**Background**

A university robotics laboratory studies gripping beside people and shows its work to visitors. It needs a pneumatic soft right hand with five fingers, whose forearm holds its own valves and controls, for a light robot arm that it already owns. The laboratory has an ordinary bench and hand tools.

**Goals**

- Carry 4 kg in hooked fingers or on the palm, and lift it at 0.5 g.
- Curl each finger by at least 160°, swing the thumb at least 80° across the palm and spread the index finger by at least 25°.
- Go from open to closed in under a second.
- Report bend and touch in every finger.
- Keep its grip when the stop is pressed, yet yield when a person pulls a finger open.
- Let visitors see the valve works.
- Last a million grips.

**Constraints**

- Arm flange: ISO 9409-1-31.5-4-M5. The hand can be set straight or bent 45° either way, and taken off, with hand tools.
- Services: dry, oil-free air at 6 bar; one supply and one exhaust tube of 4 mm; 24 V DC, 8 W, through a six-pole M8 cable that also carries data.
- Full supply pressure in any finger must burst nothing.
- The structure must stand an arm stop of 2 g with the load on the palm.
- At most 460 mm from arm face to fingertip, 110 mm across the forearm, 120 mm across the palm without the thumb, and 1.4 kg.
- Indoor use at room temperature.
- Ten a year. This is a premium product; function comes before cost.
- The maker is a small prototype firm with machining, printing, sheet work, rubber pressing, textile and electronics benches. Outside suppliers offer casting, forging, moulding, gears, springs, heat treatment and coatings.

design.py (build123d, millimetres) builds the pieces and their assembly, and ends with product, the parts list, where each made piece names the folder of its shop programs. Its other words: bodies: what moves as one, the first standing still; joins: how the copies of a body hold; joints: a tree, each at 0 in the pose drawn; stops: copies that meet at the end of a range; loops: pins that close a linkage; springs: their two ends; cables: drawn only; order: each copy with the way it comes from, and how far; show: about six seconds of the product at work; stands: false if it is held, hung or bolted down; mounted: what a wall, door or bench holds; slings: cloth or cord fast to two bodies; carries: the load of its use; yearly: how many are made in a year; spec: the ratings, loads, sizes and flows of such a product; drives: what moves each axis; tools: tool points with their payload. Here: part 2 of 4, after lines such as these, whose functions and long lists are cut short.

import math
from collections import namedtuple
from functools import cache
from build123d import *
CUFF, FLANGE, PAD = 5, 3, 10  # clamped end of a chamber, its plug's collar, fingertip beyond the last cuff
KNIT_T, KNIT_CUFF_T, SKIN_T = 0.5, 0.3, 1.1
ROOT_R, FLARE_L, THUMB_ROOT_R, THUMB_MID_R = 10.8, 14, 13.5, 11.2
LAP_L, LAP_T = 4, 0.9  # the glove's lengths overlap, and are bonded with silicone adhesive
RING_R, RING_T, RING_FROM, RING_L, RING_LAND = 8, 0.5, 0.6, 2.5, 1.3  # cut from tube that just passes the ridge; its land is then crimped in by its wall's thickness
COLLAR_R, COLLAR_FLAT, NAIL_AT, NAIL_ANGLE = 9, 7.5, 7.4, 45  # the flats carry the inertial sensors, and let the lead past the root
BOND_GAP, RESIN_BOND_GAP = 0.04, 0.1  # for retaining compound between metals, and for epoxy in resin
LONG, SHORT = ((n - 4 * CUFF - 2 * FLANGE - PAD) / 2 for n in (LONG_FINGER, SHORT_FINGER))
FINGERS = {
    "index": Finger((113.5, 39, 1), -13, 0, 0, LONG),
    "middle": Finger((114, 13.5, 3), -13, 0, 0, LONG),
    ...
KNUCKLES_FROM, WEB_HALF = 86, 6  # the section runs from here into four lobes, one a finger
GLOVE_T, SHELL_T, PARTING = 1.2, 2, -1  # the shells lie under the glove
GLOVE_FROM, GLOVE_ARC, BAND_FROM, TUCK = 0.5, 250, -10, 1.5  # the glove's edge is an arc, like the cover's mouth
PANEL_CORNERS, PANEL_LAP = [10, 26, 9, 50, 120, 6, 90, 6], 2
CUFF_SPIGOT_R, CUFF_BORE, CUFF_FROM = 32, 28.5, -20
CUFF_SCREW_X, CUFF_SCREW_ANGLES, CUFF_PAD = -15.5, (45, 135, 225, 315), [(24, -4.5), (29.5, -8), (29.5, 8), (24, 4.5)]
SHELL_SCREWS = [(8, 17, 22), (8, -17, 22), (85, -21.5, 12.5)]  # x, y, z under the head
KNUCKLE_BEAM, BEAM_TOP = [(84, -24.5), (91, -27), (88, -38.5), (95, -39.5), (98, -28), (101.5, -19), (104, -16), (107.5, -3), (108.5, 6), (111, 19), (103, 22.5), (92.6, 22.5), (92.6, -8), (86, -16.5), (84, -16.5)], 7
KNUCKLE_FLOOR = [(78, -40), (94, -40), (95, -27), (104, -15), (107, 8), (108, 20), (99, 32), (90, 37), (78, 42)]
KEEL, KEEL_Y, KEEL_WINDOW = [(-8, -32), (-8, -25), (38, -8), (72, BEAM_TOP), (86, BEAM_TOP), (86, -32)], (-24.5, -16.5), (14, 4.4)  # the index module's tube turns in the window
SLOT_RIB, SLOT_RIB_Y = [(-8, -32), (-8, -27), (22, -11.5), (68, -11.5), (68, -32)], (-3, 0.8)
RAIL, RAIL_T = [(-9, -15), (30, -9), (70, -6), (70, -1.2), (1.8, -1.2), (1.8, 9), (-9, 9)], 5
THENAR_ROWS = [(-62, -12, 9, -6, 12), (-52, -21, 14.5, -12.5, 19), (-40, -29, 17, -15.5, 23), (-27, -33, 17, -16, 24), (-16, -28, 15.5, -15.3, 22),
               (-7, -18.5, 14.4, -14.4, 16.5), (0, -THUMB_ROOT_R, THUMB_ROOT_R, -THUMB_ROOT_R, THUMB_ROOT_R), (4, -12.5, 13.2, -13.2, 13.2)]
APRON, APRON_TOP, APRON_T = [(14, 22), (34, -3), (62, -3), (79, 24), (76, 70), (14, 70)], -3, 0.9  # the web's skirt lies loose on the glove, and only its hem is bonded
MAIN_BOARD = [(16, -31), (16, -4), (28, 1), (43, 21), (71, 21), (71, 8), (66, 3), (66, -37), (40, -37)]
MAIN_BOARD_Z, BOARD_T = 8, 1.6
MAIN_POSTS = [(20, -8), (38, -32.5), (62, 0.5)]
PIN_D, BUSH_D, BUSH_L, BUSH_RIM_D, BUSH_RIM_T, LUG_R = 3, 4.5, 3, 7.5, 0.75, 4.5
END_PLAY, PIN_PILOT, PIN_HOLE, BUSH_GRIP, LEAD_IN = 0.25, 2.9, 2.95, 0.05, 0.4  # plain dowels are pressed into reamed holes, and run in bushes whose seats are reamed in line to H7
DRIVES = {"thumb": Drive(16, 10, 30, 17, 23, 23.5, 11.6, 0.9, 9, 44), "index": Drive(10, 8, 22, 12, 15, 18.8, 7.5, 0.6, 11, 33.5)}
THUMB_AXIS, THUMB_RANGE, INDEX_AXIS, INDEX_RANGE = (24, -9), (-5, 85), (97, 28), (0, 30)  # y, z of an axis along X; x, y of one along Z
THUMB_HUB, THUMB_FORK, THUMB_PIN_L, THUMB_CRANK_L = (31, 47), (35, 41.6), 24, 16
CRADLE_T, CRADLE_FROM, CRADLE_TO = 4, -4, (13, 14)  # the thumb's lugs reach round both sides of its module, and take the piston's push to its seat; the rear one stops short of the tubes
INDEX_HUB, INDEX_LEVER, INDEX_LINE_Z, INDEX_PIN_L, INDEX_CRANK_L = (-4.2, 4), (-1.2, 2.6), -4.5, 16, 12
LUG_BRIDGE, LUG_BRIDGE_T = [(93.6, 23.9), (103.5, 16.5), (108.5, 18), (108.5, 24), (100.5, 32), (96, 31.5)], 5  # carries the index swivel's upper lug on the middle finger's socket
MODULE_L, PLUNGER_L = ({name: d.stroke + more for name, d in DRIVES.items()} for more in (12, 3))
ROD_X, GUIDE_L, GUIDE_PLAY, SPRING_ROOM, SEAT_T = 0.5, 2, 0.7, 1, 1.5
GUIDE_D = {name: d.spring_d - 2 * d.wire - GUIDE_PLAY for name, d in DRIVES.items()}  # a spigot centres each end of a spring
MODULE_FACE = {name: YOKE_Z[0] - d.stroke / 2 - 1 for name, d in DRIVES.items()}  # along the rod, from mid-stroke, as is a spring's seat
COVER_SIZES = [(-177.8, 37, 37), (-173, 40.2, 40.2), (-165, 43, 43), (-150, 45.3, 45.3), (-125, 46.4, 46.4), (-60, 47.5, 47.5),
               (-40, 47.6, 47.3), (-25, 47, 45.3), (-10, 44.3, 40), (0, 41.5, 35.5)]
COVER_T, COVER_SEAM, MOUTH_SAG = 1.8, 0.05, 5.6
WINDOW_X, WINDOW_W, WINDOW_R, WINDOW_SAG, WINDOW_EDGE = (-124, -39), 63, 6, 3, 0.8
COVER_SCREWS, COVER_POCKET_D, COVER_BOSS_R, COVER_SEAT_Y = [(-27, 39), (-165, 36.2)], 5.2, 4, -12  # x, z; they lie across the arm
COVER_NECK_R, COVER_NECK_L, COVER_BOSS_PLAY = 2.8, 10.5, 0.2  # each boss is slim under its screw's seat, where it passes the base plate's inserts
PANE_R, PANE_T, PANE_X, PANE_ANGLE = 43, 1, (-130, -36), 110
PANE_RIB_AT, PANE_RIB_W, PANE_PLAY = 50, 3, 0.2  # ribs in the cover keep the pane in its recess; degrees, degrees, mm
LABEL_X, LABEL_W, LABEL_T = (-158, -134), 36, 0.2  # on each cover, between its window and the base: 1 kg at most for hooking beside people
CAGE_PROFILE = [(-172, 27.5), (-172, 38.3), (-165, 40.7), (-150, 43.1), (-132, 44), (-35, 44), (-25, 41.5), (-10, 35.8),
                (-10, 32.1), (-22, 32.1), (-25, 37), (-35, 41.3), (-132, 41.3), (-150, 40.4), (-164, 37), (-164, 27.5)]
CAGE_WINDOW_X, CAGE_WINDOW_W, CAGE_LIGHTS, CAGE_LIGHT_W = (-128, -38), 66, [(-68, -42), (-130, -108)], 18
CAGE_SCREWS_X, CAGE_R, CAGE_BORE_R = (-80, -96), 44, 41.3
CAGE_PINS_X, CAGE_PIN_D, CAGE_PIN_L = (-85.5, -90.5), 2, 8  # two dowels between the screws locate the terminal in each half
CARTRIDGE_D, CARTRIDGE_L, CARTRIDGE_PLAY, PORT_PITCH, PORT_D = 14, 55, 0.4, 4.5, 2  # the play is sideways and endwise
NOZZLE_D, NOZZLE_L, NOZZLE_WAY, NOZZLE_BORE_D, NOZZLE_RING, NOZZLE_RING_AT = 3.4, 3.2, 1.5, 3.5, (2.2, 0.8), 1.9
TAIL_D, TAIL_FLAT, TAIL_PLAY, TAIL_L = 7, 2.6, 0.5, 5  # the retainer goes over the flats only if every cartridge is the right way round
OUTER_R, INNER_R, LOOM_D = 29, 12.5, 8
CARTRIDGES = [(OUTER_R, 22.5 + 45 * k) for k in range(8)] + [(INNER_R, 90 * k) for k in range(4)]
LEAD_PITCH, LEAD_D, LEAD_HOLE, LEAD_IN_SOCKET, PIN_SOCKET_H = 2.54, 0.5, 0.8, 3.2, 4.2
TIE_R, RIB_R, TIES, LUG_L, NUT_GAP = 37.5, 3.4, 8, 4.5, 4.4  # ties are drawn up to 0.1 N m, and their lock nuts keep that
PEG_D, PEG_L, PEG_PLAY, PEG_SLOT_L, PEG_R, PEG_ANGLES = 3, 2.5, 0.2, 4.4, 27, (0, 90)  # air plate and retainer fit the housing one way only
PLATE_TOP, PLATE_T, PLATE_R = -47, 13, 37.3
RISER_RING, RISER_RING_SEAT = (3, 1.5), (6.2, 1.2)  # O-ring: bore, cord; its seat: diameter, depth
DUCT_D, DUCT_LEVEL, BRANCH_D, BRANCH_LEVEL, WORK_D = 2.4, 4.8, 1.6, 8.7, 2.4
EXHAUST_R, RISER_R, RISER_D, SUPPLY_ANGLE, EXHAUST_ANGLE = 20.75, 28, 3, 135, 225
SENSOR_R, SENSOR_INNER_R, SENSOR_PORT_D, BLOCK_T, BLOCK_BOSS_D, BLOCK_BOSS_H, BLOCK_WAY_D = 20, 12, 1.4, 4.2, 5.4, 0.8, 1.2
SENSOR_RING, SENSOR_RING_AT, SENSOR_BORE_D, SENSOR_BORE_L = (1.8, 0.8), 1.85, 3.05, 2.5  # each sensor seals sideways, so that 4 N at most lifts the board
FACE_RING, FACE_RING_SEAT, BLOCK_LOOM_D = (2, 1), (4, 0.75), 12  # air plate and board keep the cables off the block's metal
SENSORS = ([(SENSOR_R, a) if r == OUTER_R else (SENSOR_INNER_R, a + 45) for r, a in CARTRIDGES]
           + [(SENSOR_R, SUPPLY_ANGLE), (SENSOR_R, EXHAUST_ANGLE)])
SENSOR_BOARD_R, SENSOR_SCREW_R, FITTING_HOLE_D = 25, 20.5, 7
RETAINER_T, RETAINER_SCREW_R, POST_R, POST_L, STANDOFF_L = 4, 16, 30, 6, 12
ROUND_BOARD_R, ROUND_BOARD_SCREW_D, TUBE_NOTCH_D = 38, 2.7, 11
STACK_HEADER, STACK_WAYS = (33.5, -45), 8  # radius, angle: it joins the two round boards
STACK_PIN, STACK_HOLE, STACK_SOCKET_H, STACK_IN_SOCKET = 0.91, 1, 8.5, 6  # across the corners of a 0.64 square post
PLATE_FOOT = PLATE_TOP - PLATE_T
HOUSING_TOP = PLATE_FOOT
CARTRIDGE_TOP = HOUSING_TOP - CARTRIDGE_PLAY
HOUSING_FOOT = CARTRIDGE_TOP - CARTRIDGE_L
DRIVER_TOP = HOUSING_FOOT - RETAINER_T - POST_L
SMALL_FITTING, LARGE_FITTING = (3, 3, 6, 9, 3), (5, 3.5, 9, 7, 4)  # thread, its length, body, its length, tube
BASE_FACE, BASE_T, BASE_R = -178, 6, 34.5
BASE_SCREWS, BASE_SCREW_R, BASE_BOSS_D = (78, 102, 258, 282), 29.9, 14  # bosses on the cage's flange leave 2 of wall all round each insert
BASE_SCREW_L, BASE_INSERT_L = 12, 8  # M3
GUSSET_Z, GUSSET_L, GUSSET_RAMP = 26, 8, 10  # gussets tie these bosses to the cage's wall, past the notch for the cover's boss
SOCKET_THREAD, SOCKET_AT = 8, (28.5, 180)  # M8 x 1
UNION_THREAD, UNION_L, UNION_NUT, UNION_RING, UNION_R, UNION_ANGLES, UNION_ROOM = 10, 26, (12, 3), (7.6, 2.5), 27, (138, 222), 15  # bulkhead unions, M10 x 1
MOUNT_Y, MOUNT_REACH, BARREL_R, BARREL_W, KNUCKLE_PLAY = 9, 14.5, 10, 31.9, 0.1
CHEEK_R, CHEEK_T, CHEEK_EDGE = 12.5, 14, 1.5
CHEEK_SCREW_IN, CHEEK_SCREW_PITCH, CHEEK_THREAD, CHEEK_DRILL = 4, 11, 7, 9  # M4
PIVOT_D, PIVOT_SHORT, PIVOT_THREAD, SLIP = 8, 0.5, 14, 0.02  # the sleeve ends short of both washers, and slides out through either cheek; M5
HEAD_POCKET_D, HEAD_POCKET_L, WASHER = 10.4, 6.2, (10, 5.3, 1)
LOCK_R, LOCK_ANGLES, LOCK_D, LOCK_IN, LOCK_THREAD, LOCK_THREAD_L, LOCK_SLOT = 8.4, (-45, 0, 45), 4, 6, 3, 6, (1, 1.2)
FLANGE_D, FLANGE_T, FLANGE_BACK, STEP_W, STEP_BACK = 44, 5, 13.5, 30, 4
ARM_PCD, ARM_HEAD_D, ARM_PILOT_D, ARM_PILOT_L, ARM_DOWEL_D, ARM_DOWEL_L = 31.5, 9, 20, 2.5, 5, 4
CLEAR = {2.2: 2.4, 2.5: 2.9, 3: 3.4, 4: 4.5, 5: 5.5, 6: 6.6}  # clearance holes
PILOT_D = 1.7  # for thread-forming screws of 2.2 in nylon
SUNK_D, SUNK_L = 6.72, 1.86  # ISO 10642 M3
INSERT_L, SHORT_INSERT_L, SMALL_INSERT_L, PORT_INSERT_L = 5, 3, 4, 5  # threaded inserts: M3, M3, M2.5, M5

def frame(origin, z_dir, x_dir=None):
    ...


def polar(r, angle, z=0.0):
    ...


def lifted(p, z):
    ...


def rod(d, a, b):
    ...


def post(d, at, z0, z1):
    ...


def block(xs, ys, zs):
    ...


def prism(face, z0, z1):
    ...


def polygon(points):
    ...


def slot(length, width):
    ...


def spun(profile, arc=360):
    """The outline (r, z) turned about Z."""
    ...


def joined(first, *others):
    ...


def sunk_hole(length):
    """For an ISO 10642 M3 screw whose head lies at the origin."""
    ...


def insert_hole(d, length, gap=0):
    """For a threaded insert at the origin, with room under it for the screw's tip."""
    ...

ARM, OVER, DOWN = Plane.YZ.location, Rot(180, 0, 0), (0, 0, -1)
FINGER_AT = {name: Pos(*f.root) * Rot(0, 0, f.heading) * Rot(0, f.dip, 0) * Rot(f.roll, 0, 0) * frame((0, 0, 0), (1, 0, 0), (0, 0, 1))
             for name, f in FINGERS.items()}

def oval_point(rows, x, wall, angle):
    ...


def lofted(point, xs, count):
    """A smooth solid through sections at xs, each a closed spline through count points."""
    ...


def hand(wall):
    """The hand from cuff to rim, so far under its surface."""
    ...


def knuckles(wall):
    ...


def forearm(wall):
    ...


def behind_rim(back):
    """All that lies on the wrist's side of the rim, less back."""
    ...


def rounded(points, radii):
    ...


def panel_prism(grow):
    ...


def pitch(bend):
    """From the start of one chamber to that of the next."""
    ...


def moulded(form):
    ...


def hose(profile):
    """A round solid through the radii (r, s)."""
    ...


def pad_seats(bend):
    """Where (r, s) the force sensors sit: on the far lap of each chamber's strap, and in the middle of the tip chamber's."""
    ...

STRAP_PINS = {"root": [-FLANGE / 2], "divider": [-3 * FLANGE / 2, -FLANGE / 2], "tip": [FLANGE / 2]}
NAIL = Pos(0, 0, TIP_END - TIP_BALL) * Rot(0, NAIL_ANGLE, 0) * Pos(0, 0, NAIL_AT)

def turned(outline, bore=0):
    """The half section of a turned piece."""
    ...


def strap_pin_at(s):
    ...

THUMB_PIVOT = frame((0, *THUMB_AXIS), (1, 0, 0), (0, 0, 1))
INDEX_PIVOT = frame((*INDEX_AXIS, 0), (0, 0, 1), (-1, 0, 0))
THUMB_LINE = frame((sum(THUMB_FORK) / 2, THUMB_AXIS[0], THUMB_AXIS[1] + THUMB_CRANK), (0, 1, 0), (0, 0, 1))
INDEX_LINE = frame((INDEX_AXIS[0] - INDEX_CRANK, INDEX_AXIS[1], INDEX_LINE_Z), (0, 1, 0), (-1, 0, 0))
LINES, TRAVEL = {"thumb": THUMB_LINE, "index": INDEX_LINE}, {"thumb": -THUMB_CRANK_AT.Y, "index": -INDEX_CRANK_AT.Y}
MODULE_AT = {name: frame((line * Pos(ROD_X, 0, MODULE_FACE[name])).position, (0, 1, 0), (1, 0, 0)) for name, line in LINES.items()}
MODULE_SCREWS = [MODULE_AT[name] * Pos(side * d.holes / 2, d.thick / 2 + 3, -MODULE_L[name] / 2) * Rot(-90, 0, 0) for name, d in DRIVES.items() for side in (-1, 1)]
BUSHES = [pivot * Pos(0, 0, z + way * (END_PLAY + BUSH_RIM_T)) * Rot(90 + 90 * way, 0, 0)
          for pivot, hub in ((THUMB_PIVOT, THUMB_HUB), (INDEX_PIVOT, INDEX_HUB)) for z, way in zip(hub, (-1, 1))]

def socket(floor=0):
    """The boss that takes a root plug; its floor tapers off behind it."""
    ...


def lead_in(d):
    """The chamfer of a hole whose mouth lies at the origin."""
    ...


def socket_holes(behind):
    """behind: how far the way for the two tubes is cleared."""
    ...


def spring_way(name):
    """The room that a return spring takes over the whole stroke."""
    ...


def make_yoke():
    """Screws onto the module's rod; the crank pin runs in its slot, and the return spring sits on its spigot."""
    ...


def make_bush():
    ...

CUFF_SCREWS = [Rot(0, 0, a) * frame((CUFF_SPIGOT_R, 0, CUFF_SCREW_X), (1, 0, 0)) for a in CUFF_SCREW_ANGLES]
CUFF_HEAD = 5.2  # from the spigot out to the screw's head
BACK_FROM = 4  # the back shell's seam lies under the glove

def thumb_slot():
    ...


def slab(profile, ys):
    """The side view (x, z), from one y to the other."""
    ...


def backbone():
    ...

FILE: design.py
def palm_fittings():
    """What stands inside the palm: seats, lugs and posts"""
    ty, tz = THUMB_AXIS
    parts = [backbone() & block((BAND_FROM, KNUCKLE_FLOOR[0][0] + 1), (-60, 60), (-50, 50)), slab(SLOT_RIB, SLOT_RIB_Y), *(slab(RAIL, (-60, 60)) - hand(GLOVE_T + RAIL_T)).solids()]
    for side, x0, reach in zip((-1, 1), (THUMB_HUB[0] - END_PLAY - BUSH_RIM_T - BUSH_L, THUMB_HUB[1] + END_PLAY + BUSH_RIM_T), CRADLE_TO):
        beside = MODULE_AT["thumb"].position.X + side * (DRIVES["thumb"].width / 2 + CRADLE_T)
        parts += [THUMB_PIVOT * post(2 * LUG_R, (0, 0), x0, x0 + BUSH_L), block((x0, x0 + BUSH_L), (10, 60), (tz + 1, PARTING - 0.2)),
                  block((min(x0, beside), max(x0 + BUSH_L, beside)), (CRADLE_FROM, reach), (-12, PARTING - 0.2))]
    for name, line in LINES.items():
        (x, y, z), (_, _, width, thick, _, seat, spring_d, *_) = MODULE_AT[name].position, DRIVES[name]
        parts += [block((x - width / 2 - 1, x + width / 2 + 1.5), (y - MODULE_L[name] + 3, y), (z - thick / 2 - 2, z - thick / 2)),
                  block((x - spring_d / 2 - 0.75, x + spring_d / 2 + 0.75), (y + seat - MODULE_FACE[name], 60), (z - spring_d / 2 - 0.25, min(z + 3, PARTING - 0.2))),
                  line * post(spring_d, (ROD_X, 0), seat, seat + SEAT_T) & hand(GLOVE_T + SHELL_T + 0.2)]
    # a sill thickens the rail under the pocket of the thumb's spring
    seat, below = DRIVES["thumb"].seat, ROD_X - DRIVES["thumb"].spring_d / 2
    parts.append(THUMB_LINE * block((below - SPRING_ROOM / 2 - SEAT_T, below), (-4, 4), (seat - GUIDE_L, 36)))
    parts += [at * post(9.4, (0, 0), -2.9, 25) for at in MODULE_SCREWS]
    parts += [post(5.4, p, -40, MAIN_BOARD_Z) for p in MAIN_POSTS]
    for x, y, z in SHELL_SCREWS:
        parts.append(block((-1, x + 2.7), (y - 3.2, y + 3.2), (z - 9, z - 2)) if x < BACK_FROM + 10 else post(5, (x, y), -40, z - 2))
    parts += [block((-3, BACK_FROM - 0.2), (y - 3.2, y + 3.2), (z - 9, 40)) for x, y, z in SHELL_SCREWS if x < BACK_FROM + 10]
    return parts


def knuckle_bar():
    """The palm's front: a floor under the glove, the beam with the sockets, and the lugs of the index swivel"""
    lower, upper = INDEX_HUB[0] - END_PLAY - BUSH_RIM_T, INDEX_HUB[1] + END_PLAY + BUSH_RIM_T
    floor = joined(prism(polygon(KNUCKLE_FLOOR), -25, lower - 0.3) - knuckles(2 * GLOVE_T + SHELL_T), prism(polygon(KNUCKLE_FLOOR), -25, BEAM_TOP) & backbone())
    beam = joined(prism(polygon(KNUCKLE_BEAM), -20, BEAM_TOP), floor, INDEX_PIVOT * post(2 * LUG_R + 2, (0, 0), -20, lower))
    bridge = joined(prism(polygon(LUG_BRIDGE), upper, upper + LUG_BRIDGE_T), INDEX_PIVOT * post(2 * LUG_R + 2, (0, 0), upper, upper + LUG_BRIDGE_T))
    return joined(beam & knuckles(2 * GLOVE_T), bridge - INDEX_PIVOT * post(BUSH_D, (0, 0), 0, 20), *(FINGER_AT[name] * socket() for name in ("little", "ring", "middle")))


@cache
def shell():
    return (hand(GLOVE_T) & behind_rim(TUCK)) - hand(GLOVE_T + SHELL_T)


def make_palm_frame():
    with BuildPart() as inside:
        add(palm_fittings())
        add(hand(2 * GLOVE_T + 0.3), mode=Mode.INTERSECT)
        add(block((KNUCKLES_FROM, 110), (-20, 20), (-25, 0)) - knuckles(2 * GLOVE_T + 0.6), mode=Mode.SUBTRACT)
        add(knuckle_bar())
        add([MODULE_AT[name] * block((-d.width / 2 - 0.3, d.width / 2 + 0.3), (-d.thick / 2 - 0.5, d.thick / 2), (-MODULE_L[name] - 0.5, 0.3)) for name, d in DRIVES.items()], mode=Mode.SUBTRACT)
    with BuildPart() as palm:
        add(shell())
        add([block((BACK_FROM - 0.1, 120), (-60, 60), (PARTING, 50)), block((-30, BAND_FROM), (-60, 60), (-50, 50)), thumb_slot()], mode=Mode.SUBTRACT)
        # cuff: a floor across the band, and the spigot that enters the cage
        add(hand(2 * GLOVE_T) & block((BAND_FROM, BAND_FROM + 2.5), (-60, 60), (-50, 50)))
        add(ARM * spun([(0, CUFF_FROM), (CUFF_SPIGOT_R - 0.6, CUFF_FROM), (CUFF_SPIGOT_R, CUFF_FROM + 0.6), (CUFF_SPIGOT_R, BAND_FROM), (0, BAND_FROM)]))
        add(ARM * post(2 * CUFF_BORE, (0, 0), CUFF_FROM, BAND_FROM + 2.5), mode=Mode.SUBTRACT)
        add([ARM * Rot(0, 0, a) * prism(polygon(CUFF_PAD), CUFF_FROM, BAND_FROM + 2.5) for a in CUFF_SCREW_ANGLES])
        add(inside.part)
        holes = [ARM * at * Pos(0, 0, -0.2) * insert_hole(3, INSERT_L) for at in CUFF_SCREWS]
        holes += [FINGER_AT[name] * hole for name in ("middle", "ring", "little") for hole in socket_holes(15)]
        (x, _, z), (length, high) = MODULE_AT["index"].position, KEEL_WINDOW
        holes.append(frame((x + (high - length) / 2, KEEL_Y[0] - 1, z), (0, 1, 0), (1, 0, 0)) * prism(slot(length, high), 0, KEEL_Y[1] - KEEL_Y[0] + 2))
        holes += [at * hole for at in BUSHES for hole in (post(BUSH_D, (0, 0), -BUSH_L - 0.5, 0), lead_in(BUSH_D))] + [INDEX_PIVOT * post(BUSH_D, (0, 0), -25, 0)]
        holes += [at * sunk_hole(3.5) for at in MODULE_SCREWS] + [at * post(SUNK_D, (0, 0), 0, 25) for at in MODULE_SCREWS]
        holes += [post(PILOT_D, p, MAIN_BOARD_Z - 6.5, MAIN_BOARD_Z) for p in MAIN_POSTS]
        holes += [post(PILOT_D, p, p[2] - 8, p[2]) for p in SHELL_SCREWS]
        holes.append(INDEX_LINE * block((-5, 6), (-3.6, 3.6), (MODULE_FACE["index"], DRIVES["index"].seat - GUIDE_L)))
        add(holes, mode=Mode.SUBTRACT)
        add([spring_way(name) for name in DRIVES], mode=Mode.SUBTRACT)
        add([LINES[name] * post(GUIDE_D[name], (ROD_X, 0), d.seat - GUIDE_L, d.seat + SEAT_T / 2) for name, d in DRIVES.items()])
    return palm.part


def make_back_shell():
    with BuildPart() as back:
        add(shell())
        add(block((BACK_FROM + 0.1, 120), (-60, 60), (PARTING, 50)), mode=Mode.INTERSECT)
        add([post(6.4, p, p[2] - 2, 40) & hand(2 * GLOVE_T) & behind_rim(TUCK + 0.2) for p in SHELL_SCREWS])
        add([panel_prism(0), panel_prism(PANEL_LAP + 0.15) - hand(2 * GLOVE_T)], mode=Mode.SUBTRACT)
        add([post(CLEAR[2.2], p, p[2] - 3, 40) for p in SHELL_SCREWS] + [post(4.6, p, p[2], 40) for p in SHELL_SCREWS], mode=Mode.SUBTRACT)
    return back.part


def make_back_panel():
    with BuildPart() as panel:
        add(hand(GLOVE_T))
        add(panel_prism(PANEL_LAP), mode=Mode.INTERSECT)
        add(hand(2 * GLOVE_T - 0.1), mode=Mode.SUBTRACT)
    return panel.part


def hand_skin_form():
    outside = hand(0) & behind_rim(0) & post(2 * GLOVE_ARC, (GLOVE_FROM + GLOVE_ARC, 0), -50, 50)
    return outside - panel_prism(0) - thumb_slot(), hand(GLOVE_T)


def make_hand_skin():
    return moulded(hand_skin_form())


def knuckle_skin_form(prints=1):
    def ahead(back):
        return [FINGER_AT[name] * block((-25, 25), (-13 - back - 20 * (name == "index"), 13 + back + 20 * (name == "little")), (-back, 40))
                for name in ("little", "ring", "middle", "index")]

    roots = [FINGER_AT[name] for name in ("little", "ring", "middle", "index")]
    collars, mouths = [at * post(2 * (ROOT_R - LAP_T), (0, 0), -0.5, LAP_L) for at in roots], [at * post(2 * (ROOT_R - 2 * LAP_T), (0, 0), -3, LAP_L + prints) for at in roots]
    return knuckles(GLOVE_T).cut(behind_rim(TUCK), *ahead(0)).fuse(*collars), knuckles(2 * GLOVE_T).cut(*ahead(GLOVE_T)).fuse(*mouths)


def make_knuckle_skin():
    return moulded(knuckle_skin_form())


THENAR_AT = Pos(*FINGERS["thumb"].root) * Rot(0, 0, FINGERS["thumb"].heading) * Rot(0, FINGERS["thumb"].dip, 0)


def thenar(wall, end):
    rows = [(*row, 2, 2) for row in THENAR_ROWS]
    return lofted(lambda s, a: oval_point(rows, s, wall, a), [rows[0][0], -56, -49, -42, -35, -28, -22, -16, -11, -7, -3, end], 16)


def thumb_web_form(prints=1):
    """A collar goes into the thumb's skin. From there to the apron's hem lie 20 mm at least, which full opposition stretches by 150% with 3 N."""
    back = THENAR_AT.inverse()
    apron = back * (hand(-APRON_T) & prism(rounded(APRON, [12] * len(APRON)), -45, APRON_TOP))
    collar, mouth = rod(2 * (THUMB_ROOT_R - LAP_T), (-0.5, 0, 0), (LAP_L, 0, 0)), rod(2 * (THUMB_ROOT_R - 2 * LAP_T), (-3, 0, 0), (LAP_L + prints, 0, 0))
    return joined(thenar(0, 0), collar, apron) - back * hand(0), joined(thenar(SKIN_T + 0.3, -SKIN_T), mouth)


def make_thumb_web():
    return moulded(thumb_web_form())


def board(outline, holes):
    with BuildPart() as piece:
        extrude(outline, amount=BOARD_T, dir=(0, 0, 1))
        add([post(d, p, 0, BOARD_T) for d, p in holes], mode=Mode.SUBTRACT)
    return piece.part


def main_board_outline():
    return rounded(MAIN_BOARD, [1.5] * len(MAIN_BOARD))


def make_main_board():
    return board(main_board_outline(), [(CLEAR[2.2], p) for p in MAIN_POSTS])


# ================================================================ valve terminal
# a cartridge's filling nozzle lies along its X: outward in the outer ring, and inward in the inner ring
CARTRIDGE_AT = [Rot(0, 0, a) * Pos(r, 0, 0) * Rot(0, 0, 180 * (r == INNER_R)) for r, a in CARTRIDGES]
NOZZLES = [[(at * Pos(k * PORT_PITCH, 0, 0)).position for k in (1, 0, -1)] for at in CARTRIDGE_AT]  # filling, working, venting
PEGS = [polar(PEG_R, a) for a in PEG_ANGLES]
TIE_AT = [polar(TIE_R, 360 / TIES * k) for k in range(TIES)]
RISERS = [polar(RISER_R, a) for a in (SUPPLY_ANGLE, EXHAUST_ANGLE)]
POSTS = [polar(POST_R, a) for a in range(0, 360, 90)]
SENSOR_SCREWS = [polar(SENSOR_SCREW_R, a) for a in range(0, 360, 90)]
RETAINER_SCREWS = [polar(RETAINER_SCREW_R, a) for a in range(45, 360, 90)]
LEADS = [(at * Pos(0, k * LEAD_PITCH, 0)).position for at in CARTRIDGE_AT for k in (-1, 0, 1)]
STACK_PINS = [polar(*STACK_HEADER) + polar(LEAD_PITCH * (k - (STACK_WAYS - 1) / 2), STACK_HEADER[1] + 90) for k in range(STACK_WAYS)]
CAGE_SCREWS, CAGE_PINS = ([Rot(0, 0, a) * frame((CAGE_R - 0.2, 0, x), (1, 0, 0)) for a in (0, 180) for x in xs] for xs in (CAGE_SCREWS_X, CAGE_PINS_X))


def eared_disc(r):
    """A disc with an ear at each tie."""
    with BuildSketch() as disc:
        Circle(r)
        with PolarLocations(TIE_R - 2, TIES):
            SlotCenterToCenter(4, 2 * RIB_R)
    return disc.sketch


def peg_holes(z0, z1):
    """A round hole places the piece, and a slot that points to it clocks it, whatever the pegs' distance."""
    near, far = PEGS
    return [post(PEG_D + PEG_PLAY, near, z0, z1), frame(far, (0, 0, 1), far - near) * prism(slot(PEG_SLOT_L, PEG_D + PEG_PLAY), z0, z1)]


def ring_duct(r, start, arc, z):
    return Solid.revolve(Rot(0, 0, start) * Face(Wire.make_circle(DUCT_D / 2, Plane.XZ.shift_origin((r, 0, z)))), arc, Axis.Z)


def ring_bore(d, depth):
    """A reamed bore for an O-ring, with its lead-in and the drill's point."""
    return hose([(0.5, 0.3 * (1 - d) - depth), (d / 2, -depth), (d / 2, -0.45), (d / 2 + 0.25, 0)])

def make_air_plate():
    """Ring ducts bring the supply to each cartridge's filling nozzle and take its venting nozzle to the exhaust."""
    low, high, top = PLATE_FOOT + DUCT_LEVEL, PLATE_FOOT + BRANCH_LEVEL, PLATE_TOP
    outer, inner = OUTER_R + PORT_PITCH, INNER_R - PORT_PITCH
    ducts = [ring_duct(outer, EXHAUST_ANGLE + 18, 324, low), ring_duct(inner, -14, 298, low), ring_duct(EXHAUST_R, SUPPLY_ANGLE + 16, 328, low),
             rod(PORT_D, polar(inner, SUPPLY_ANGLE, low), polar(outer, SUPPLY_ANGLE, low)), rod(PORT_D, polar(EXHAUST_R, EXHAUST_ANGLE, low), polar(RISER_R, EXHAUST_ANGLE, low))]
    ducts += [post(RISER_D, p, PLATE_FOOT, low + 1.4) for p in RISERS]
    for (_, a), (fill, work, vent), sensor in zip(CARTRIDGES, NOZZLES, SENSORS):
        ducts += [post(PORT_D, fill, PLATE_FOOT, low), post(PORT_D, vent, PLATE_FOOT, low + 1.1),
                  rod(BRANCH_D, lifted(vent, low), polar(EXHAUST_R, a, low)), post(WORK_D, work, PLATE_FOOT, top),
                  post(4 + RESIN_BOND_GAP, work, top - SHORT_INSERT_L, top), rod(BRANCH_D, lifted(work, high), polar(*sensor, high)), post(SENSOR_PORT_D, polar(*sensor), high - 1, top)]
    ducts += [post(SENSOR_PORT_D, polar(*sensor), low, top) for sensor in SENSORS[-2:]]
    with BuildPart() as plate:
        extrude(Pos(0, 0, PLATE_FOOT) * eared_disc(PLATE_R), amount=PLATE_T)
        add([post(CLEAR[3], p, PLATE_FOOT, top) for p in TIE_AT] + [post(LOOM_D, (0, 0), PLATE_FOOT, top)], mode=Mode.SUBTRACT)
        add([Pos(lifted(p, PLATE_FOOT)) * OVER * ring_bore(NOZZLE_BORE_D, NOZZLE_L) for nozzles in NOZZLES for p in nozzles], mode=Mode.SUBTRACT)
        add(peg_holes(PLATE_FOOT, PLATE_FOOT + PEG_L + 0.5), mode=Mode.SUBTRACT)
        add([Pos(p.X, p.Y, top) * insert_hole(2.5, SMALL_INSERT_L, RESIN_BOND_GAP) for p in SENSOR_SCREWS], mode=Mode.SUBTRACT)
        add(ducts, mode=Mode.SUBTRACT)
    return plate.part


SENSOR_BOARD_HOLES = [(LOOM_D, (0, 0)), *((FITTING_HOLE_D, polar(r, a)) for r, a in CARTRIDGES if r == INNER_R), *((CLEAR[2.5], p) for p in SENSOR_SCREWS)]
BLOCK_HOLES = [(BLOCK_LOOM_D, (0, 0)), *SENSOR_BOARD_HOLES[1:]]


def make_pressure_sensor():
    """3.3 x 3.3 x 2.75, with a groove round its cap for the O-ring."""
    root, low, high = SENSOR_RING[0] / 2, SENSOR_RING_AT - 0.5, SENSOR_RING_AT + 0.5
    with BuildPart() as sensor:
        Box(3.3, 3.3, 0.7, align=(Align.CENTER, Align.CENTER, Align.MIN))
        revolve(turned([(1.45, 0.7), (1.45, low), (root, low), (root, high), (1.4, high), (1.4, 2.75)]), Axis.Z)
    return sensor.part


def make_sensor_block():
    """The board lies on its four bosses."""
    with BuildPart() as plate:
        with BuildSketch():
            Circle(SENSOR_BOARD_R)
        extrude(amount=BLOCK_T)
        add([post(BLOCK_BOSS_D, p, BLOCK_T, BLOCK_T + BLOCK_BOSS_H) for p in SENSOR_SCREWS])
        add([post(d, p, 0, BLOCK_T + BLOCK_BOSS_H) for d, p in BLOCK_HOLES], mode=Mode.SUBTRACT)
        way = hose([(FACE_RING_SEAT[0] / 2, 0), (FACE_RING_SEAT[0] / 2, FACE_RING_SEAT[1]), (BLOCK_WAY_D / 2, FACE_RING_SEAT[1]), (BLOCK_WAY_D / 2, BLOCK_T)])
        add([Pos(polar(*s)) * joined(way, Pos(0, 0, BLOCK_T) * ring_bore(SENSOR_BORE_D, SENSOR_BORE_L)) for s in SENSORS], mode=Mode.SUBTRACT)
    return plate.part


def make_sensor_board():
    return board(Face(Wire.make_circle(SENSOR_BOARD_R)), SENSOR_BOARD_HOLES)


def make_cartridge_housing():
    with BuildPart() as housing:
        with BuildSketch(Plane.XY.offset(HOUSING_FOOT)):
            Circle(RISER_R + 5)
            with Locations(*(polar(r, a) for r, a in CARTRIDGES if r == OUTER_R)):
                Circle(CARTRIDGE_D / 2 + 1.6)
            with PolarLocations(TIE_R, TIES):
                Circle(RIB_R)
                Rectangle(6, 3, align=(Align.MAX, Align.CENTER))
        extrude(amount=HOUSING_TOP - HOUSING_FOOT)
        # the nuts go into gaps in the ribs, whose backs keep them from turning
        ends = [Pos(0, 0, HOUSING_TOP), Pos(0, 0, HOUSING_FOOT) * Rot(0, 180, 0)]
        add([end * Rot(0, 0, 360 / TIES * k) * block((TIE_R - 2.9, TIE_R + 4), (-3.5, 3.5), (-LUG_L - NUT_GAP, -LUG_L)) for end in ends for k in range(TIES)], mode=Mode.SUBTRACT)
        peg = hose([(PEG_D / 2, 0), (PEG_D / 2, PEG_L - 0.6), (PEG_D / 2 - 0.6, PEG_L)])
        add([Pos(p) * end * peg for end in ends for p in PEGS])
        add([at * post(8, (0, 0), -11, CAGE_BORE_R - CAGE_R) for at in CAGE_SCREWS + CAGE_PINS])
        holes = [post(CARTRIDGE_D + CARTRIDGE_PLAY, polar(*c), HOUSING_FOOT, HOUSING_TOP) for c in CARTRIDGES] + [post(LOOM_D, (0, 0), HOUSING_FOOT, HOUSING_TOP)]
        for p in RISERS:
            holes += [post(RISER_D, p, HOUSING_FOOT, HOUSING_TOP), post(6 + RESIN_BOND_GAP, p, HOUSING_FOOT, HOUSING_FOOT + PORT_INSERT_L),
                      post(RISER_RING_SEAT[0], p, HOUSING_TOP - RISER_RING_SEAT[1], HOUSING_TOP)]
        holes += [end * post(CLEAR[3], p, -LUG_L - NUT_GAP - 4, 0) for end in ends for p in TIE_AT]
        holes += [Pos(polar(*c)) * ends[1] * lead_in(CARTRIDGE_D + CARTRIDGE_PLAY) for c in CARTRIDGES]
        holes += [frame((p.X, p.Y, HOUSING_FOOT), (0, 0, -1)) * insert_hole(3, INSERT_L, RESIN_BOND_GAP) for p in RETAINER_SCREWS]
        holes += [at * Pos(0, 0, CAGE_BORE_R - CAGE_R) * insert_hole(3, INSERT_L, RESIN_BOND_GAP) for at in CAGE_SCREWS]
        holes += [at * post(CAGE_PIN_D + RESIN_BOND_GAP, (0, 0), -CAGE_PIN_L, 0) for at in CAGE_PINS]
        add(holes, mode=Mode.SUBTRACT)
    return housing.part


def tail(play):
    with BuildSketch() as outline:
        Circle((TAIL_D + play) / 2)
        split(bisect_by=Plane.YZ.offset(TAIL_FLAT + play / 2), keep=Keep.BOTTOM)
    return outline.face()


def make_valve_cartridge():
    """Two piezo valves in one case: filling, working and venting nozzle on its face, three pointed leads at its foot."""
    root, low, high = NOZZLE_RING[0] / 2, NOZZLE_RING_AT - 0.55, NOZZLE_RING_AT + 0.55
    nozzle = hose([(NOZZLE_D / 2, 0), (NOZZLE_D / 2, low), (root, low), (root, high), (NOZZLE_D / 2, high), (NOZZLE_D / 2, NOZZLE_L - 0.3), (NOZZLE_D / 2 - 0.3, NOZZLE_L)])
    tip = DRIVER_TOP + PIN_SOCKET_H - LEAD_IN_SOCKET - CARTRIDGE_TOP
    with BuildPart() as cartridge:
        revolve(turned([(CARTRIDGE_D / 2, -CARTRIDGE_L), (CARTRIDGE_D / 2, -46), (6.4, -45), (6.4, -9),
                        (CARTRIDGE_D / 2, -8), (CARTRIDGE_D / 2, -0.5), (CARTRIDGE_D / 2 - 0.5, 0)]), Axis.Z)
        add(prism(tail(0), -CARTRIDGE_L - TAIL_L, -CARTRIDGE_L))
        chamfer(cartridge.edges().group_by(Axis.Z)[0], LEAD_IN)
        add([Pos(0, k * LEAD_PITCH, 0) * hose([(0.1, tip), (LEAD_D / 2, tip + 0.4), (LEAD_D / 2, -CARTRIDGE_L)]) for k in (-1, 0, 1)])
        add([Pos(k * PORT_PITCH, 0, 0) * nozzle for k in (-1, 0, 1)])
        add([post(NOZZLE_WAY, (k * PORT_PITCH, 0), -3, NOZZLE_L) for k in (-1, 0, 1)], mode=Mode.SUBTRACT)
    return cartridge.part


def socket_strip(count, high, lead_d, deep):
    """A row of sprung contacts with funnel mouths, and their tails."""
    mouth = hose([(lead_d / 2, high - deep - 0.6), (lead_d / 2, high - 0.5), (lead_d / 2 + 0.5, high)])
    with BuildPart() as strip:
        Box(LEAD_PITCH, count * LEAD_PITCH, high, align=(Align.CENTER, Align.CENTER, Align.MIN))
        with GridLocations(0, LEAD_PITCH, 1, count):
            add(post(LEAD_D, (0, 0), -BOARD_T - 1, 0))
            add(mouth, mode=Mode.SUBTRACT)
    return strip.part


def make_pin_socket():
    return socket_strip(3, PIN_SOCKET_H, LEAD_D, LEAD_IN_SOCKET)


def make_stack_socket():
    return socket_strip(STACK_WAYS, STACK_SOCKET_H, STACK_PIN, STACK_IN_SOCKET)


def make_retainer():
    foot = HOUSING_FOOT - RETAINER_T
    funnel = Solid.make_loft([Pos(0, 0, HOUSING_FOOT - down) * tail(TAIL_PLAY + 2 * (LEAD_IN - down)).outer_wire() for down in (LEAD_IN, 0)])
    with BuildPart() as retainer:
        extrude(Pos(0, 0, foot) * eared_disc(PLATE_R), amount=RETAINER_T)
        add([post(6.4, p, DRIVER_TOP, foot) for p in POSTS])
        holes = [(LOOM_D, (0, 0))] + [(10, p) for p in RISERS] + [(CLEAR[3], p) for p in TIE_AT + RETAINER_SCREWS]
        add([post(d, p, foot, HOUSING_FOOT) for d, p in holes] + peg_holes(HOUSING_FOOT - PEG_L - 0.5, HOUSING_FOOT), mode=Mode.SUBTRACT)
        add([at * cut for at in CARTRIDGE_AT for cut in (prism(tail(TAIL_PLAY), foot, HOUSING_FOOT), funnel)], mode=Mode.SUBTRACT)
        add([frame(p + Vector(0, 0, DRIVER_TOP), (0, 0, -1)) * insert_hole(2.5, SMALL_INSERT_L, RESIN_BOND_GAP) for p in POSTS], mode=Mode.SUBTRACT)
    return retainer.part


def round_board_outline():
    with BuildSketch() as outline:
        Circle(ROUND_BOARD_R)
        for a in (SUPPLY_ANGLE, EXHAUST_ANGLE):
            with Locations(polar(RISER_R + 8, a)):
                SlotCenterToCenter(16, TUBE_NOTCH_D, rotation=a, mode=Mode.SUBTRACT)
    return outline.sketch.face()


ROUND_BOARD_HOLES = [(LOOM_D, (0, 0)), *((ROUND_BOARD_SCREW_D, p) for p in POSTS)]


def make_driver_board():
    return board(round_board_outline(), ROUND_BOARD_HOLES + [(LEAD_HOLE, p) for p in LEADS])


def make_supply_board():
    return board(round_board_outline(), ROUND_BOARD_HOLES + [(STACK_HOLE, p) for p in STACK_PINS])


# ================================================================ cage and covers
BASE_TOP = BASE_FACE + BASE_T
BASE_SCREW_AT, UNIONS = [polar(BASE_SCREW_R, a) for a in BASE_SCREWS], [polar(UNION_R, a) for a in UNION_ANGLES]
COVER_SCREW_AT = [frame((x, COVER_SEAT_Y, z), (0, -1, 0)) for x, z in COVER_SCREWS]
COVER_INSERT_AT = [frame((x, COVER_SEAM, z), (0, -1, 0)) for x, z in COVER_SCREWS]
HALVES = [Rot(0, 0, 0), Rot(180, 0, 0)]


def window_prism(xs, width, radius, sag=0):
    corners = [(xs[0], -width / 2), (xs[1], -width / 2), (xs[1], width / 2), (xs[0], width / 2)] + [(xs[0] - 1.3 * sag, 0)] * bool(sag)
    return prism(rounded(corners, [radius] * 4 + [120]), -60, 60)


def pane(grow, thickness):
    extra = math.degrees(grow / PANE_R)
    x0, x1 = PANE_X[0] - grow, PANE_X[1] + grow
    return ARM * Rot(0, 0, 90 - PANE_ANGLE / 2 - extra) * spun([(PANE_R, x0), (PANE_R + thickness, x0), (PANE_R + thickness, x1), (PANE_R, x1)], PANE_ANGLE + 2 * extra)


def boss_notch(x, z):
    """Open to the outside, and round at its bottom along the boss's neck."""
    boss, neck, step = COVER_BOSS_R + COVER_BOSS_PLAY, COVER_NECK_R + COVER_BOSS_PLAY, COVER_BOSS_PLAY - COVER_NECK_L
    return joined(block((x - boss, x + boss), (-31, step), (z - boss, 60)), block((x - neck, x + neck), (step, 1), (z, 60)), rod(2 * neck, (x, step, z), (x, 1, z)))


def make_cage_half():
    """The thumb side's half; the other is the same piece, turned over."""
    with BuildPart() as cage:
        add(ARM * spun([(r, x) for x, r in CAGE_PROFILE]))
        add([at * post(7.6, (0, 0), -9, 0) & forearm(COVER_T + 0.3) for at in COVER_INSERT_AT])
        flange = CAGE_PROFILE[-1][0]
        add([ARM * post(BASE_BOSS_D, p, BASE_TOP, flange) for p in BASE_SCREW_AT])
        side = polygon([(flange, GUSSET_Z), (flange + GUSSET_L, GUSSET_Z), (flange + GUSSET_L + GUSSET_RAMP, CAGE_R), (flange, CAGE_R)])
        bore = ARM * spun([(0, CAGE_PROFILE[-4][0]), *((r, x) for x, r in CAGE_PROFILE[-4:-1]), (0, flange)])
        add([half * Rot(90, 0, 0) * prism(side, -60, 60) & bore for half in HALVES])
        add(block((-200, 10), (COVER_SEAM, 60), (-60, 60)), mode=Mode.INTERSECT)
        cuts = [window_prism(CAGE_WINDOW_X, CAGE_WINDOW_W, 4)] + [half * pane(0.3, 3) for half in HALVES]
        cuts += [Rot(90, 0, 0) * window_prism(xs, CAGE_LIGHT_W, 3) for xs in CAGE_LIGHTS]
        add(cuts, mode=Mode.SUBTRACT)
        # notches for the palm-side cover's bosses, and room for the ports in the base plate
        add([HALVES[1] * boss_notch(x, z) for x, z in COVER_SCREWS], mode=Mode.SUBTRACT)
        ports = [half * ARM * post(d, p, BASE_TOP - 1, BASE_TOP + 14) for half in HALVES for d, p in [(12, polar(*SOCKET_AT)), *((UNION_ROOM, p) for p in UNIONS)]]
        # slots let the half slide on past the air fittings
        ports += [ARM * block((0, -p.X), (p.Y - UNION_ROOM / 2 + 0.3, p.Y + UNION_ROOM / 2 - 0.3), (BASE_TOP - 1, BASE_TOP + 14)) for p in UNIONS]
        holes = [at * insert_hole(2.5, SMALL_INSERT_L) for at in COVER_INSERT_AT]
        holes += [ARM * at * sunk_hole(4) for at in CAGE_SCREWS] + [ARM * at * Pos(0, 0, CUFF_HEAD) * sunk_hole(CUFF_HEAD + 1) for at in CUFF_SCREWS]
        holes += [ARM * at * post(CAGE_PIN_D + PEG_PLAY, (0, 0), -4, 1) for at in CAGE_PINS]
        holes += [ARM * frame(p + Vector(0, 0, BASE_TOP), (0, 0, -1)) * insert_hole(3, BASE_INSERT_L) for p in BASE_SCREW_AT]
        holes += [ARM * post(9, (y, z), BASE_TOP - 1, BASE_TOP + 5) for y, z in CHEEK_SCREW_AT]
        add(ports + holes, mode=Mode.SUBTRACT)
    return cage.part


def make_forearm_cover():
    """The back half; the palm side is the same piece, turned over."""
    (tail, *_), (mouth, wide, _) = COVER_SIZES[0], COVER_SIZES[-1]
    with BuildPart() as cover:
        with BuildSketch(Plane.XY.offset(COVER_SEAM)):
            with BuildLine():
                ThreePointArc((mouth, -wide), (mouth - MOUTH_SAG, 0), (mouth, wide))
                Polyline((mouth, wide), (mouth, 60), (tail, 60), (tail, -60), (mouth, -60), (mouth, -wide))
            make_face()
        extrude(amount=60)
        add(forearm(0), mode=Mode.INTERSECT)
        add(forearm(COVER_T), mode=Mode.SUBTRACT)
        step = COVER_SEAT_Y + COVER_NECK_L
        boss = hose([(COVER_NECK_R, COVER_SEAT_Y - COVER_SEAM), (COVER_NECK_R, step), (COVER_BOSS_R, step), (COVER_BOSS_R, 25)])
        add([at * boss & forearm(COVER_T / 2) for at in COVER_SCREW_AT])
        rib = spun([(PANE_R + PANE_T + PANE_PLAY, WINDOW_X[0]), (50, WINDOW_X[0]), (50, WINDOW_X[1]), (PANE_R + PANE_T + PANE_PLAY, WINDOW_X[1])], PANE_RIB_W)
        add([ARM * Rot(0, 0, 90 + side * PANE_RIB_AT - PANE_RIB_W / 2) * rib & forearm(COVER_T / 2) for side in (-1, 1)])
        add(window_prism(WINDOW_X, WINDOW_W, WINDOW_R, WINDOW_SAG), mode=Mode.SUBTRACT)
        fillet(cover.faces().sort_by(SortBy.AREA)[-1].inner_wires().sort_by(SortBy.LENGTH)[-1].edges(), WINDOW_EDGE)
        add([at * post(COVER_POCKET_D, (0, 0), 0, 30) for at in COVER_SCREW_AT] + [at * post(CLEAR[2.5], (0, 0), COVER_SEAT_Y - 1, 1) for at in COVER_SCREW_AT], mode=Mode.SUBTRACT)
    return cover.part


def make_window():
    with BuildPart() as window:
        add(pane(0, PANE_T))
    return window.part


def make_load_label():
    """Printed foil that follows the cover's surface."""
    with BuildPart() as label:
        with BuildSketch(Plane.XY.offset(20)):
            with Locations((sum(LABEL_X) / 2, 0)):
                RectangleRounded(LABEL_X[1] - LABEL_X[0], LABEL_W, 2)
        extrude(amount=40)
        add(forearm(-LABEL_T), mode=Mode.INTERSECT)
        add(forearm(0), mode=Mode.SUBTRACT)
    return label.part


# ================================================================ mount
# its frame has Z along the arm and X along the tilting axis, which passes through the origin
MOUNT = Pos(MOUNT_Y, 0, BASE_FACE - MOUNT_REACH)
CHEEK_IN = (BARREL_W + KNUCKLE_PLAY) / 2
CHEEK_AT = [MOUNT * Rot(0, 0, a) * frame((CHEEK_IN, 0, 0), (1, 0, 0), (0, 0, 1)) for a in (0, 180)]
CHEEK_SCREW_AT = [(MOUNT_Y + a * (CHEEK_IN + CHEEK_SCREW_IN), b * CHEEK_SCREW_PITCH / 2) for a in (1, -1) for b in (1, -1)]
ARM_HOLES = [polar(ARM_PCD / 2, a) for a in range(45, 360, 90)]
ARM_DOWEL, ARM_FACE = polar(ARM_PCD / 2, 90), -FLANGE_BACK - ARM_PILOT_L
LOCK_HOLES = [polar(LOCK_R, 180 + a) for a in LOCK_ANGLES]
LOCK_SEATS = [frame((side * (BARREL_W / 2 - LOCK_IN), 0, -LOCK_R), (side, 0, 0), (0, 0, 1)) for side in (1, -1)]
LOCK_TAP_L, LOCK_DRILL_L = LOCK_THREAD_L + 1, LOCK_THREAD_L + 2.5
PIVOT_L = 2 * (CHEEK_IN + CHEEK_T - HEAD_POCKET_L - PIVOT_SHORT)


def make_mount_knuckle():
    """It is bolted to the arm by itself, and the hand is then pinned to it. The ways for the four screws and their driver notch the barrel"""
    with BuildPart() as knuckle:
        with BuildSketch(Plane.XY.offset(-FLANGE_BACK)):
            Circle(FLANGE_D / 2)
            Rectangle(BARREL_W, FLANGE_D, mode=Mode.INTERSECT)
        extrude(amount=FLANGE_T)
        with BuildSketch(Plane.XY.offset(-FLANGE_BACK)):
            Rectangle(BARREL_W, STEP_W)
        extrude(amount=FLANGE_BACK - STEP_BACK)
        with BuildSketch(Plane.YZ):
            Circle(BARREL_R)
            Rectangle(2 * BARREL_R, STEP_BACK, align=(Align.CENTER, Align.MAX))
        extrude(amount=BARREL_W / 2, both=True)
        with BuildSketch(Plane.XY.offset(FLANGE_T - FLANGE_BACK)):
            with PolarLocations(ARM_PCD / 2 + ARM_HEAD_D / math.sqrt(2), 4, 45, rotate=False):
                RectangleRounded(2 * ARM_HEAD_D, 2 * ARM_HEAD_D, ARM_HEAD_D / 2)
        extrude(amount=FLANGE_BACK + BARREL_R, mode=Mode.SUBTRACT)
        add(hose([(ARM_PILOT_D / 2 - LEAD_IN, ARM_FACE), (ARM_PILOT_D / 2, ARM_FACE + LEAD_IN), (ARM_PILOT_D / 2, -FLANGE_BACK)]))
        holes = [post(CLEAR[5], p, -FLANGE_BACK, 0) for p in ARM_HOLES] + [post(ARM_DOWEL_D, ARM_DOWEL, -FLANGE_BACK, ARM_DOWEL_L - FLANGE_BACK)]
        holes += [at * post(d, (0, 0), *zs) for at in LOCK_SEATS for d, zs in ((LOCK_D, (0, LOCK_IN)), (LOCK_THREAD, (-LOCK_TAP_L, 0)), (LOCK_THREAD - 0.5, (-LOCK_DRILL_L, 0)))]
        holes += [at * Pos(x, 0, LOCK_IN) * lead_in(d) for at in LOCK_SEATS for x, d in ((0, LOCK_D), (LOCK_R, PIVOT_D))]
        add([*holes, rod(PIVOT_D, (-BARREL_W, 0, 0), (BARREL_W, 0, 0))], mode=Mode.SUBTRACT)
    return knuckle.part


def make_mount_cheek():
    with BuildPart() as cheek:
        with BuildSketch():
            Circle(CHEEK_R)
            Rectangle(MOUNT_REACH, 2 * CHEEK_R, align=(Align.MIN, Align.CENTER))
        extrude(amount=CHEEK_T)
        fillet([e for e in cheek.edges().group_by(Axis.Z)[-1] if e.center().X < MOUNT_REACH - 1], CHEEK_EDGE)
        with Locations((0, 0, CHEEK_T)):
            CounterBoreHole(PIVOT_D / 2, HEAD_POCKET_D / 2, HEAD_POCKET_L)
        add([post(LOCK_D, p, 0, CHEEK_T) for p in LOCK_HOLES], mode=Mode.SUBTRACT)
        add([rod(d, (MOUNT_REACH, y, CHEEK_SCREW_IN), (MOUNT_REACH - deep, y, CHEEK_SCREW_IN))
             for y in (-CHEEK_SCREW_PITCH / 2, CHEEK_SCREW_PITCH / 2) for d, deep in ((4, CHEEK_THREAD), (3.3, CHEEK_DRILL))], mode=Mode.SUBTRACT)
    return cheek.part


PIVOT_R, LOCK_PIN_R, LOCK_PIN_L = (PIVOT_D - SLIP) / 2, (LOCK_D - SLIP) / 2, LOCK_IN + CHEEK_T
PIVOT_SLEEVE = [(PIVOT_R - 0.3, -PIVOT_L / 2), (PIVOT_R, 0.8 - PIVOT_L / 2), (PIVOT_R, PIVOT_L / 2 - 0.8), (PIVOT_R - 0.3, PIVOT_L / 2)]
RELIEF_R, RELIEF_L = LOCK_THREAD / 2 - 0.35, 1.5
LOCK_PIN = [(RELIEF_R, -LOCK_THREAD_L), (LOCK_THREAD / 2, 0.35 - LOCK_THREAD_L), (LOCK_THREAD / 2, -RELIEF_L), (RELIEF_R, -RELIEF_L), (RELIEF_R, 0),
            (LOCK_PIN_R - 0.1, 0), (LOCK_PIN_R, 0.3), (LOCK_PIN_R, LOCK_PIN_L - 0.3), (LOCK_PIN_R - 0.3, LOCK_PIN_L)]


def make_pivot_sleeve():
    with BuildPart() as sleeve:
        revolve(turned(PIVOT_SLEEVE, 4.2), Axis.Z)
        add([post(5, (0, 0), way * PIVOT_L / 2, way * (PIVOT_L / 2 - PIVOT_THREAD)) for way in (-1, 1)], mode=Mode.SUBTRACT)
    return sleeve.part


def make_lock_pin():
    with BuildPart() as pin:
        revolve(turned(LOCK_PIN), Axis.Z)
        with BuildSketch(Plane.XY.offset(LOCK_PIN_L)):
            Rectangle(2 * LOCK_D, LOCK_SLOT[0])
        extrude(amount=-LOCK_SLOT[1], mode=Mode.SUBTRACT)
    return pin.part


def make_base_plate():
    with BuildPart() as plate:
        with BuildSketch(Plane.XY.offset(BASE_FACE)):
            Circle(BASE_R)
            with Locations(*CHEEK_SCREW_AT):
                Circle(CLEAR[4] / 2, mode=Mode.SUBTRACT)
            with Locations(*UNIONS):
                Circle(UNION_THREAD / 2, mode=Mode.SUBTRACT)
            with Locations(polar(*SOCKET_AT)):
                Circle(SOCKET_THREAD / 2, mode=Mode.SUBTRACT)
        extrude(amount=BASE_T)
        add([frame(p + Vector(0, 0, BASE_FACE), (0, 0, -1)) * sunk_hole(BASE_T) for p in BASE_SCREW_AT], mode=Mode.SUBTRACT)
    return plate.part


# ================================================================ bought parts, to their sizes
def screw(d, length, head, key, depth):
    """head: its outline (r, z) from the shank up."""
    with BuildPart() as piece:
        revolve(turned([(0.38 * d, -length), (d / 2, 0.12 * d - length), *head]), Axis.Z)
        with BuildSketch(Plane.XY.offset(head[-1][1])):
            RegularPolygon(key / 2, 6, major_radius=False)
        extrude(amount=-depth, mode=Mode.SUBTRACT)
    return piece.part


def cap_screw(d, length):
    r, key = {2.5: (2.25, 2), 3: (2.75, 2.5), 4: (3.5, 3), 5: (4.25, 4)}[d]
    return screw(d, length, [(d / 2, 0), (r, 0), (r, 0.9 * d), (r - 0.08 * d, d)], key, 0.55 * d)


def sunk_screw(length):
    return screw(3, length, [(1.5, -SUNK_L), (SUNK_D / 2, 0)], 2, 1.3)


def set_screw(length):
    return screw(3, length, [(1.5, 0)], 1.5, 1.5)


def tapping_screw(d, length):
    r, high = 0.95 * d, 0.82 * d
    with BuildPart() as piece:
        revolve(turned([(0.1 * d, -length), (d / 2, 0.8 * d - length), (d / 2, 0), (r, 0), (r, 0.58 * high), (0.66 * r, high)]), Axis.Z)
        with BuildSketch(Plane.XY.offset(high)):
            Rectangle(r, r / 4)
            Rectangle(r / 4, r)
        extrude(amount=-high / 2, mode=Mode.SUBTRACT)
    return piece.part


def hexagon(flats, z0, z1):
    return prism(polygon([tuple(polar(flats / math.sqrt(3), a))[:2] for a in range(30, 390, 60)]), z0, z1)


def make_nut():
    with BuildPart() as nut:
        add([hexagon(5.5, 0, 2.4), post(5.2, (0, 0), 2.4, 4)])
        Hole(1.5)
    return nut.part


def o_ring(bore, cord):
    with BuildPart() as ring:
        Torus((bore + cord) / 2, cord / 2)
    return ring.part


def insert(d, length):
    with BuildPart() as piece:
        revolve(turned([(d / 2 + 0.5, -length), (d / 2 + 0.5, 0)], d), Axis.Z)
    return piece.part


def dowel(d, length):
    with BuildPart() as pin:
        revolve(turned([(0.4 * d, 0), (d / 2, d / 10), (d / 2, length - d / 10), (0.4 * d, length)]), Axis.Z)
    return pin.part


def make_standoff():
    with BuildPart() as standoff:
        add([hexagon(4.5, 0, STANDOFF_L), post(2.5, (0, 0), -5.5, 0)])
        add(post(2.5, (0, 0), STANDOFF_L - 6, STANDOFF_L), mode=Mode.SUBTRACT)
    return standoff.part


def fitting(thread, thread_l, d, length, hose_d):
    """Push-in fitting with its release ring."""
    with BuildPart() as piece:
        revolve(turned([(thread / 2, -thread_l), (thread / 2, 0), (d / 2, 0), (d / 2, length - 2), (d / 2 - 0.8, length - 2), (d / 2 - 0.8, length - 1),
                        (d / 2, length - 1), (d / 2, length)], hose_d - 1.2), Axis.Z)
        add(post(hose_d + 0.1, (0, 0), 1, length), mode=Mode.SUBTRACT)
    return piece.part


UNION_BARREL = UNION_L - 2 * UNION_RING[1]


def make_bulkhead_connector():
    """Push-in at both ends for 4 mm tube. Its barrel is threaded all along, ends flush with the base plate's outer face, and is locked inside by its nut."""
    (d, high), bore = UNION_RING, LARGE_FITTING[4]
    end = [(d / 2, -high), (d / 2, 1 - high), (d / 2 - 0.8, 1 - high), (d / 2 - 0.8, 0), (UNION_THREAD / 2, 0)]
    with BuildPart() as piece:
        revolve(turned(end + [(r, UNION_BARREL - z) for r, z in end[::-1]], bore - 1.2), Axis.Z)
        add(hexagon(UNION_NUT[0], BASE_T, BASE_T + UNION_NUT[1]) - post(UNION_THREAD - 1, (0, 0), 0, UNION_L))
        add([post(bore + 0.1, (0, 0), UNION_BARREL / 2 + way / 2, UNION_BARREL / 2 + way * UNION_L) for way in (-1, 1)], mode=Mode.SUBTRACT)
    return piece.part


def make_socket():
    """M8 panel plug after IEC 61076-2-104, 6 pins; the cordset's nut goes on the thread outside its collar."""
    r = SOCKET_THREAD / 2
    with BuildPart() as piece:
        revolve(turned([(3.3, -12), (3.3, -8), (r, -8), (r, 0), (5, 0), (5, 1), (r, 1), (r, 6.5), (r - 0.5, 7)]), Axis.Z)
        add(post(5.6, (0, 0), 0, 7), mode=Mode.SUBTRACT)
        add([post(0.6, polar(1.7, a), 0, 5.5) for a in range(0, 360, 60)])
    return piece.part

# ================================================================ where the copies go
def stations(name):
    """Places in the hand of a finger's two chambers, its tip plug, its four clamp rings and its four strap pins."""
    bend, root = FINGERS[name].bend, FINGER_AT[name]
    middle = root * Pos(0, 0, pitch(bend))
    tip = middle * Pos(0, 0, 2 * CUFF + bend)
    rings = [start * end for start in (root, middle) for end in (Pos(0, 0, RING_FROM), Pos(0, 0, 2 * CUFF + bend - RING_FROM) * OVER)]
    return Stations(root, middle, tip, rings, [at * strap_pin_at(s) for at, places in zip((root, middle, tip), STRAP_PINS.values()) for s in places])


Stations = namedtuple("Stations", "root middle tip rings pins")
AT = {name: stations(name) for name in FINGERS}
CHAMBERS = {bend: [at for name, f in FINGERS.items() if f.bend == bend for at in AT[name][:2]] for bend in (LONG, SHORT)}
PALM_SIDE = frame((0, 0, 0), (-1, 0, 0), (0, 0, 1))
PADS = {name: [start * PALM_SIDE * Pos(z, 0, r) for start, seats in zip(s, pad_seats(FINGERS[name].bend)) for r, z in seats] for name, s in AT.items()}
ISLANDS = {name: [s.middle * frame((COLLAR_FLAT, 0, -FLANGE), (1, 0, 0), (0, 0, 1)), s.tip * NAIL] for name, s in AT.items()}
SENSOR_FOOT = PLATE_TOP + BLOCK_T + BLOCK_BOSS_H
SENSOR_TOP = SENSOR_FOOT + BOARD_T
MODULE_PORTS = [at * Pos(0, 0, -MODULE_L[name]) * OVER for name, at in MODULE_AT.items()]
AIR_OUTLETS = [ARM * Pos(polar(r, a, PLATE_TOP)) for r, a in CARTRIDGES]
SENSOR_AT = [Pos(polar(*s, SENSOR_FOOT)) * OVER for s in SENSORS]
PIN_FROM = {"thumb": sum(THUMB_HUB) / 2 - THUMB_PIN_L / 2, "index": sum(INDEX_HUB) / 2 - INDEX_PIN_L / 2}
CLAMP_SCREW = Pos(0, 0, CHEEK_T - HEAD_POCKET_L)


if __name__ == "__main__":
    cheek, lock_pin, cage, cover, window = make_mount_cheek(), make_lock_pin(), make_cage_half(), make_forearm_cover(), make_window()
    cartridge, nut, standoff, bulkhead, bush = make_valve_cartridge(), make_nut(), make_standoff(), make_bulkhead_connector(), make_bush()
    yoke, pin_socket, sensor, load_label = make_yoke(), make_pin_socket(), make_pressure_sensor(), make_load_label()
    sensor_ring, face_ring, riser_ring, nozzle_ring = (o_ring(*size) for size in (SENSOR_RING, FACE_RING, RISER_RING, NOZZLE_RING))
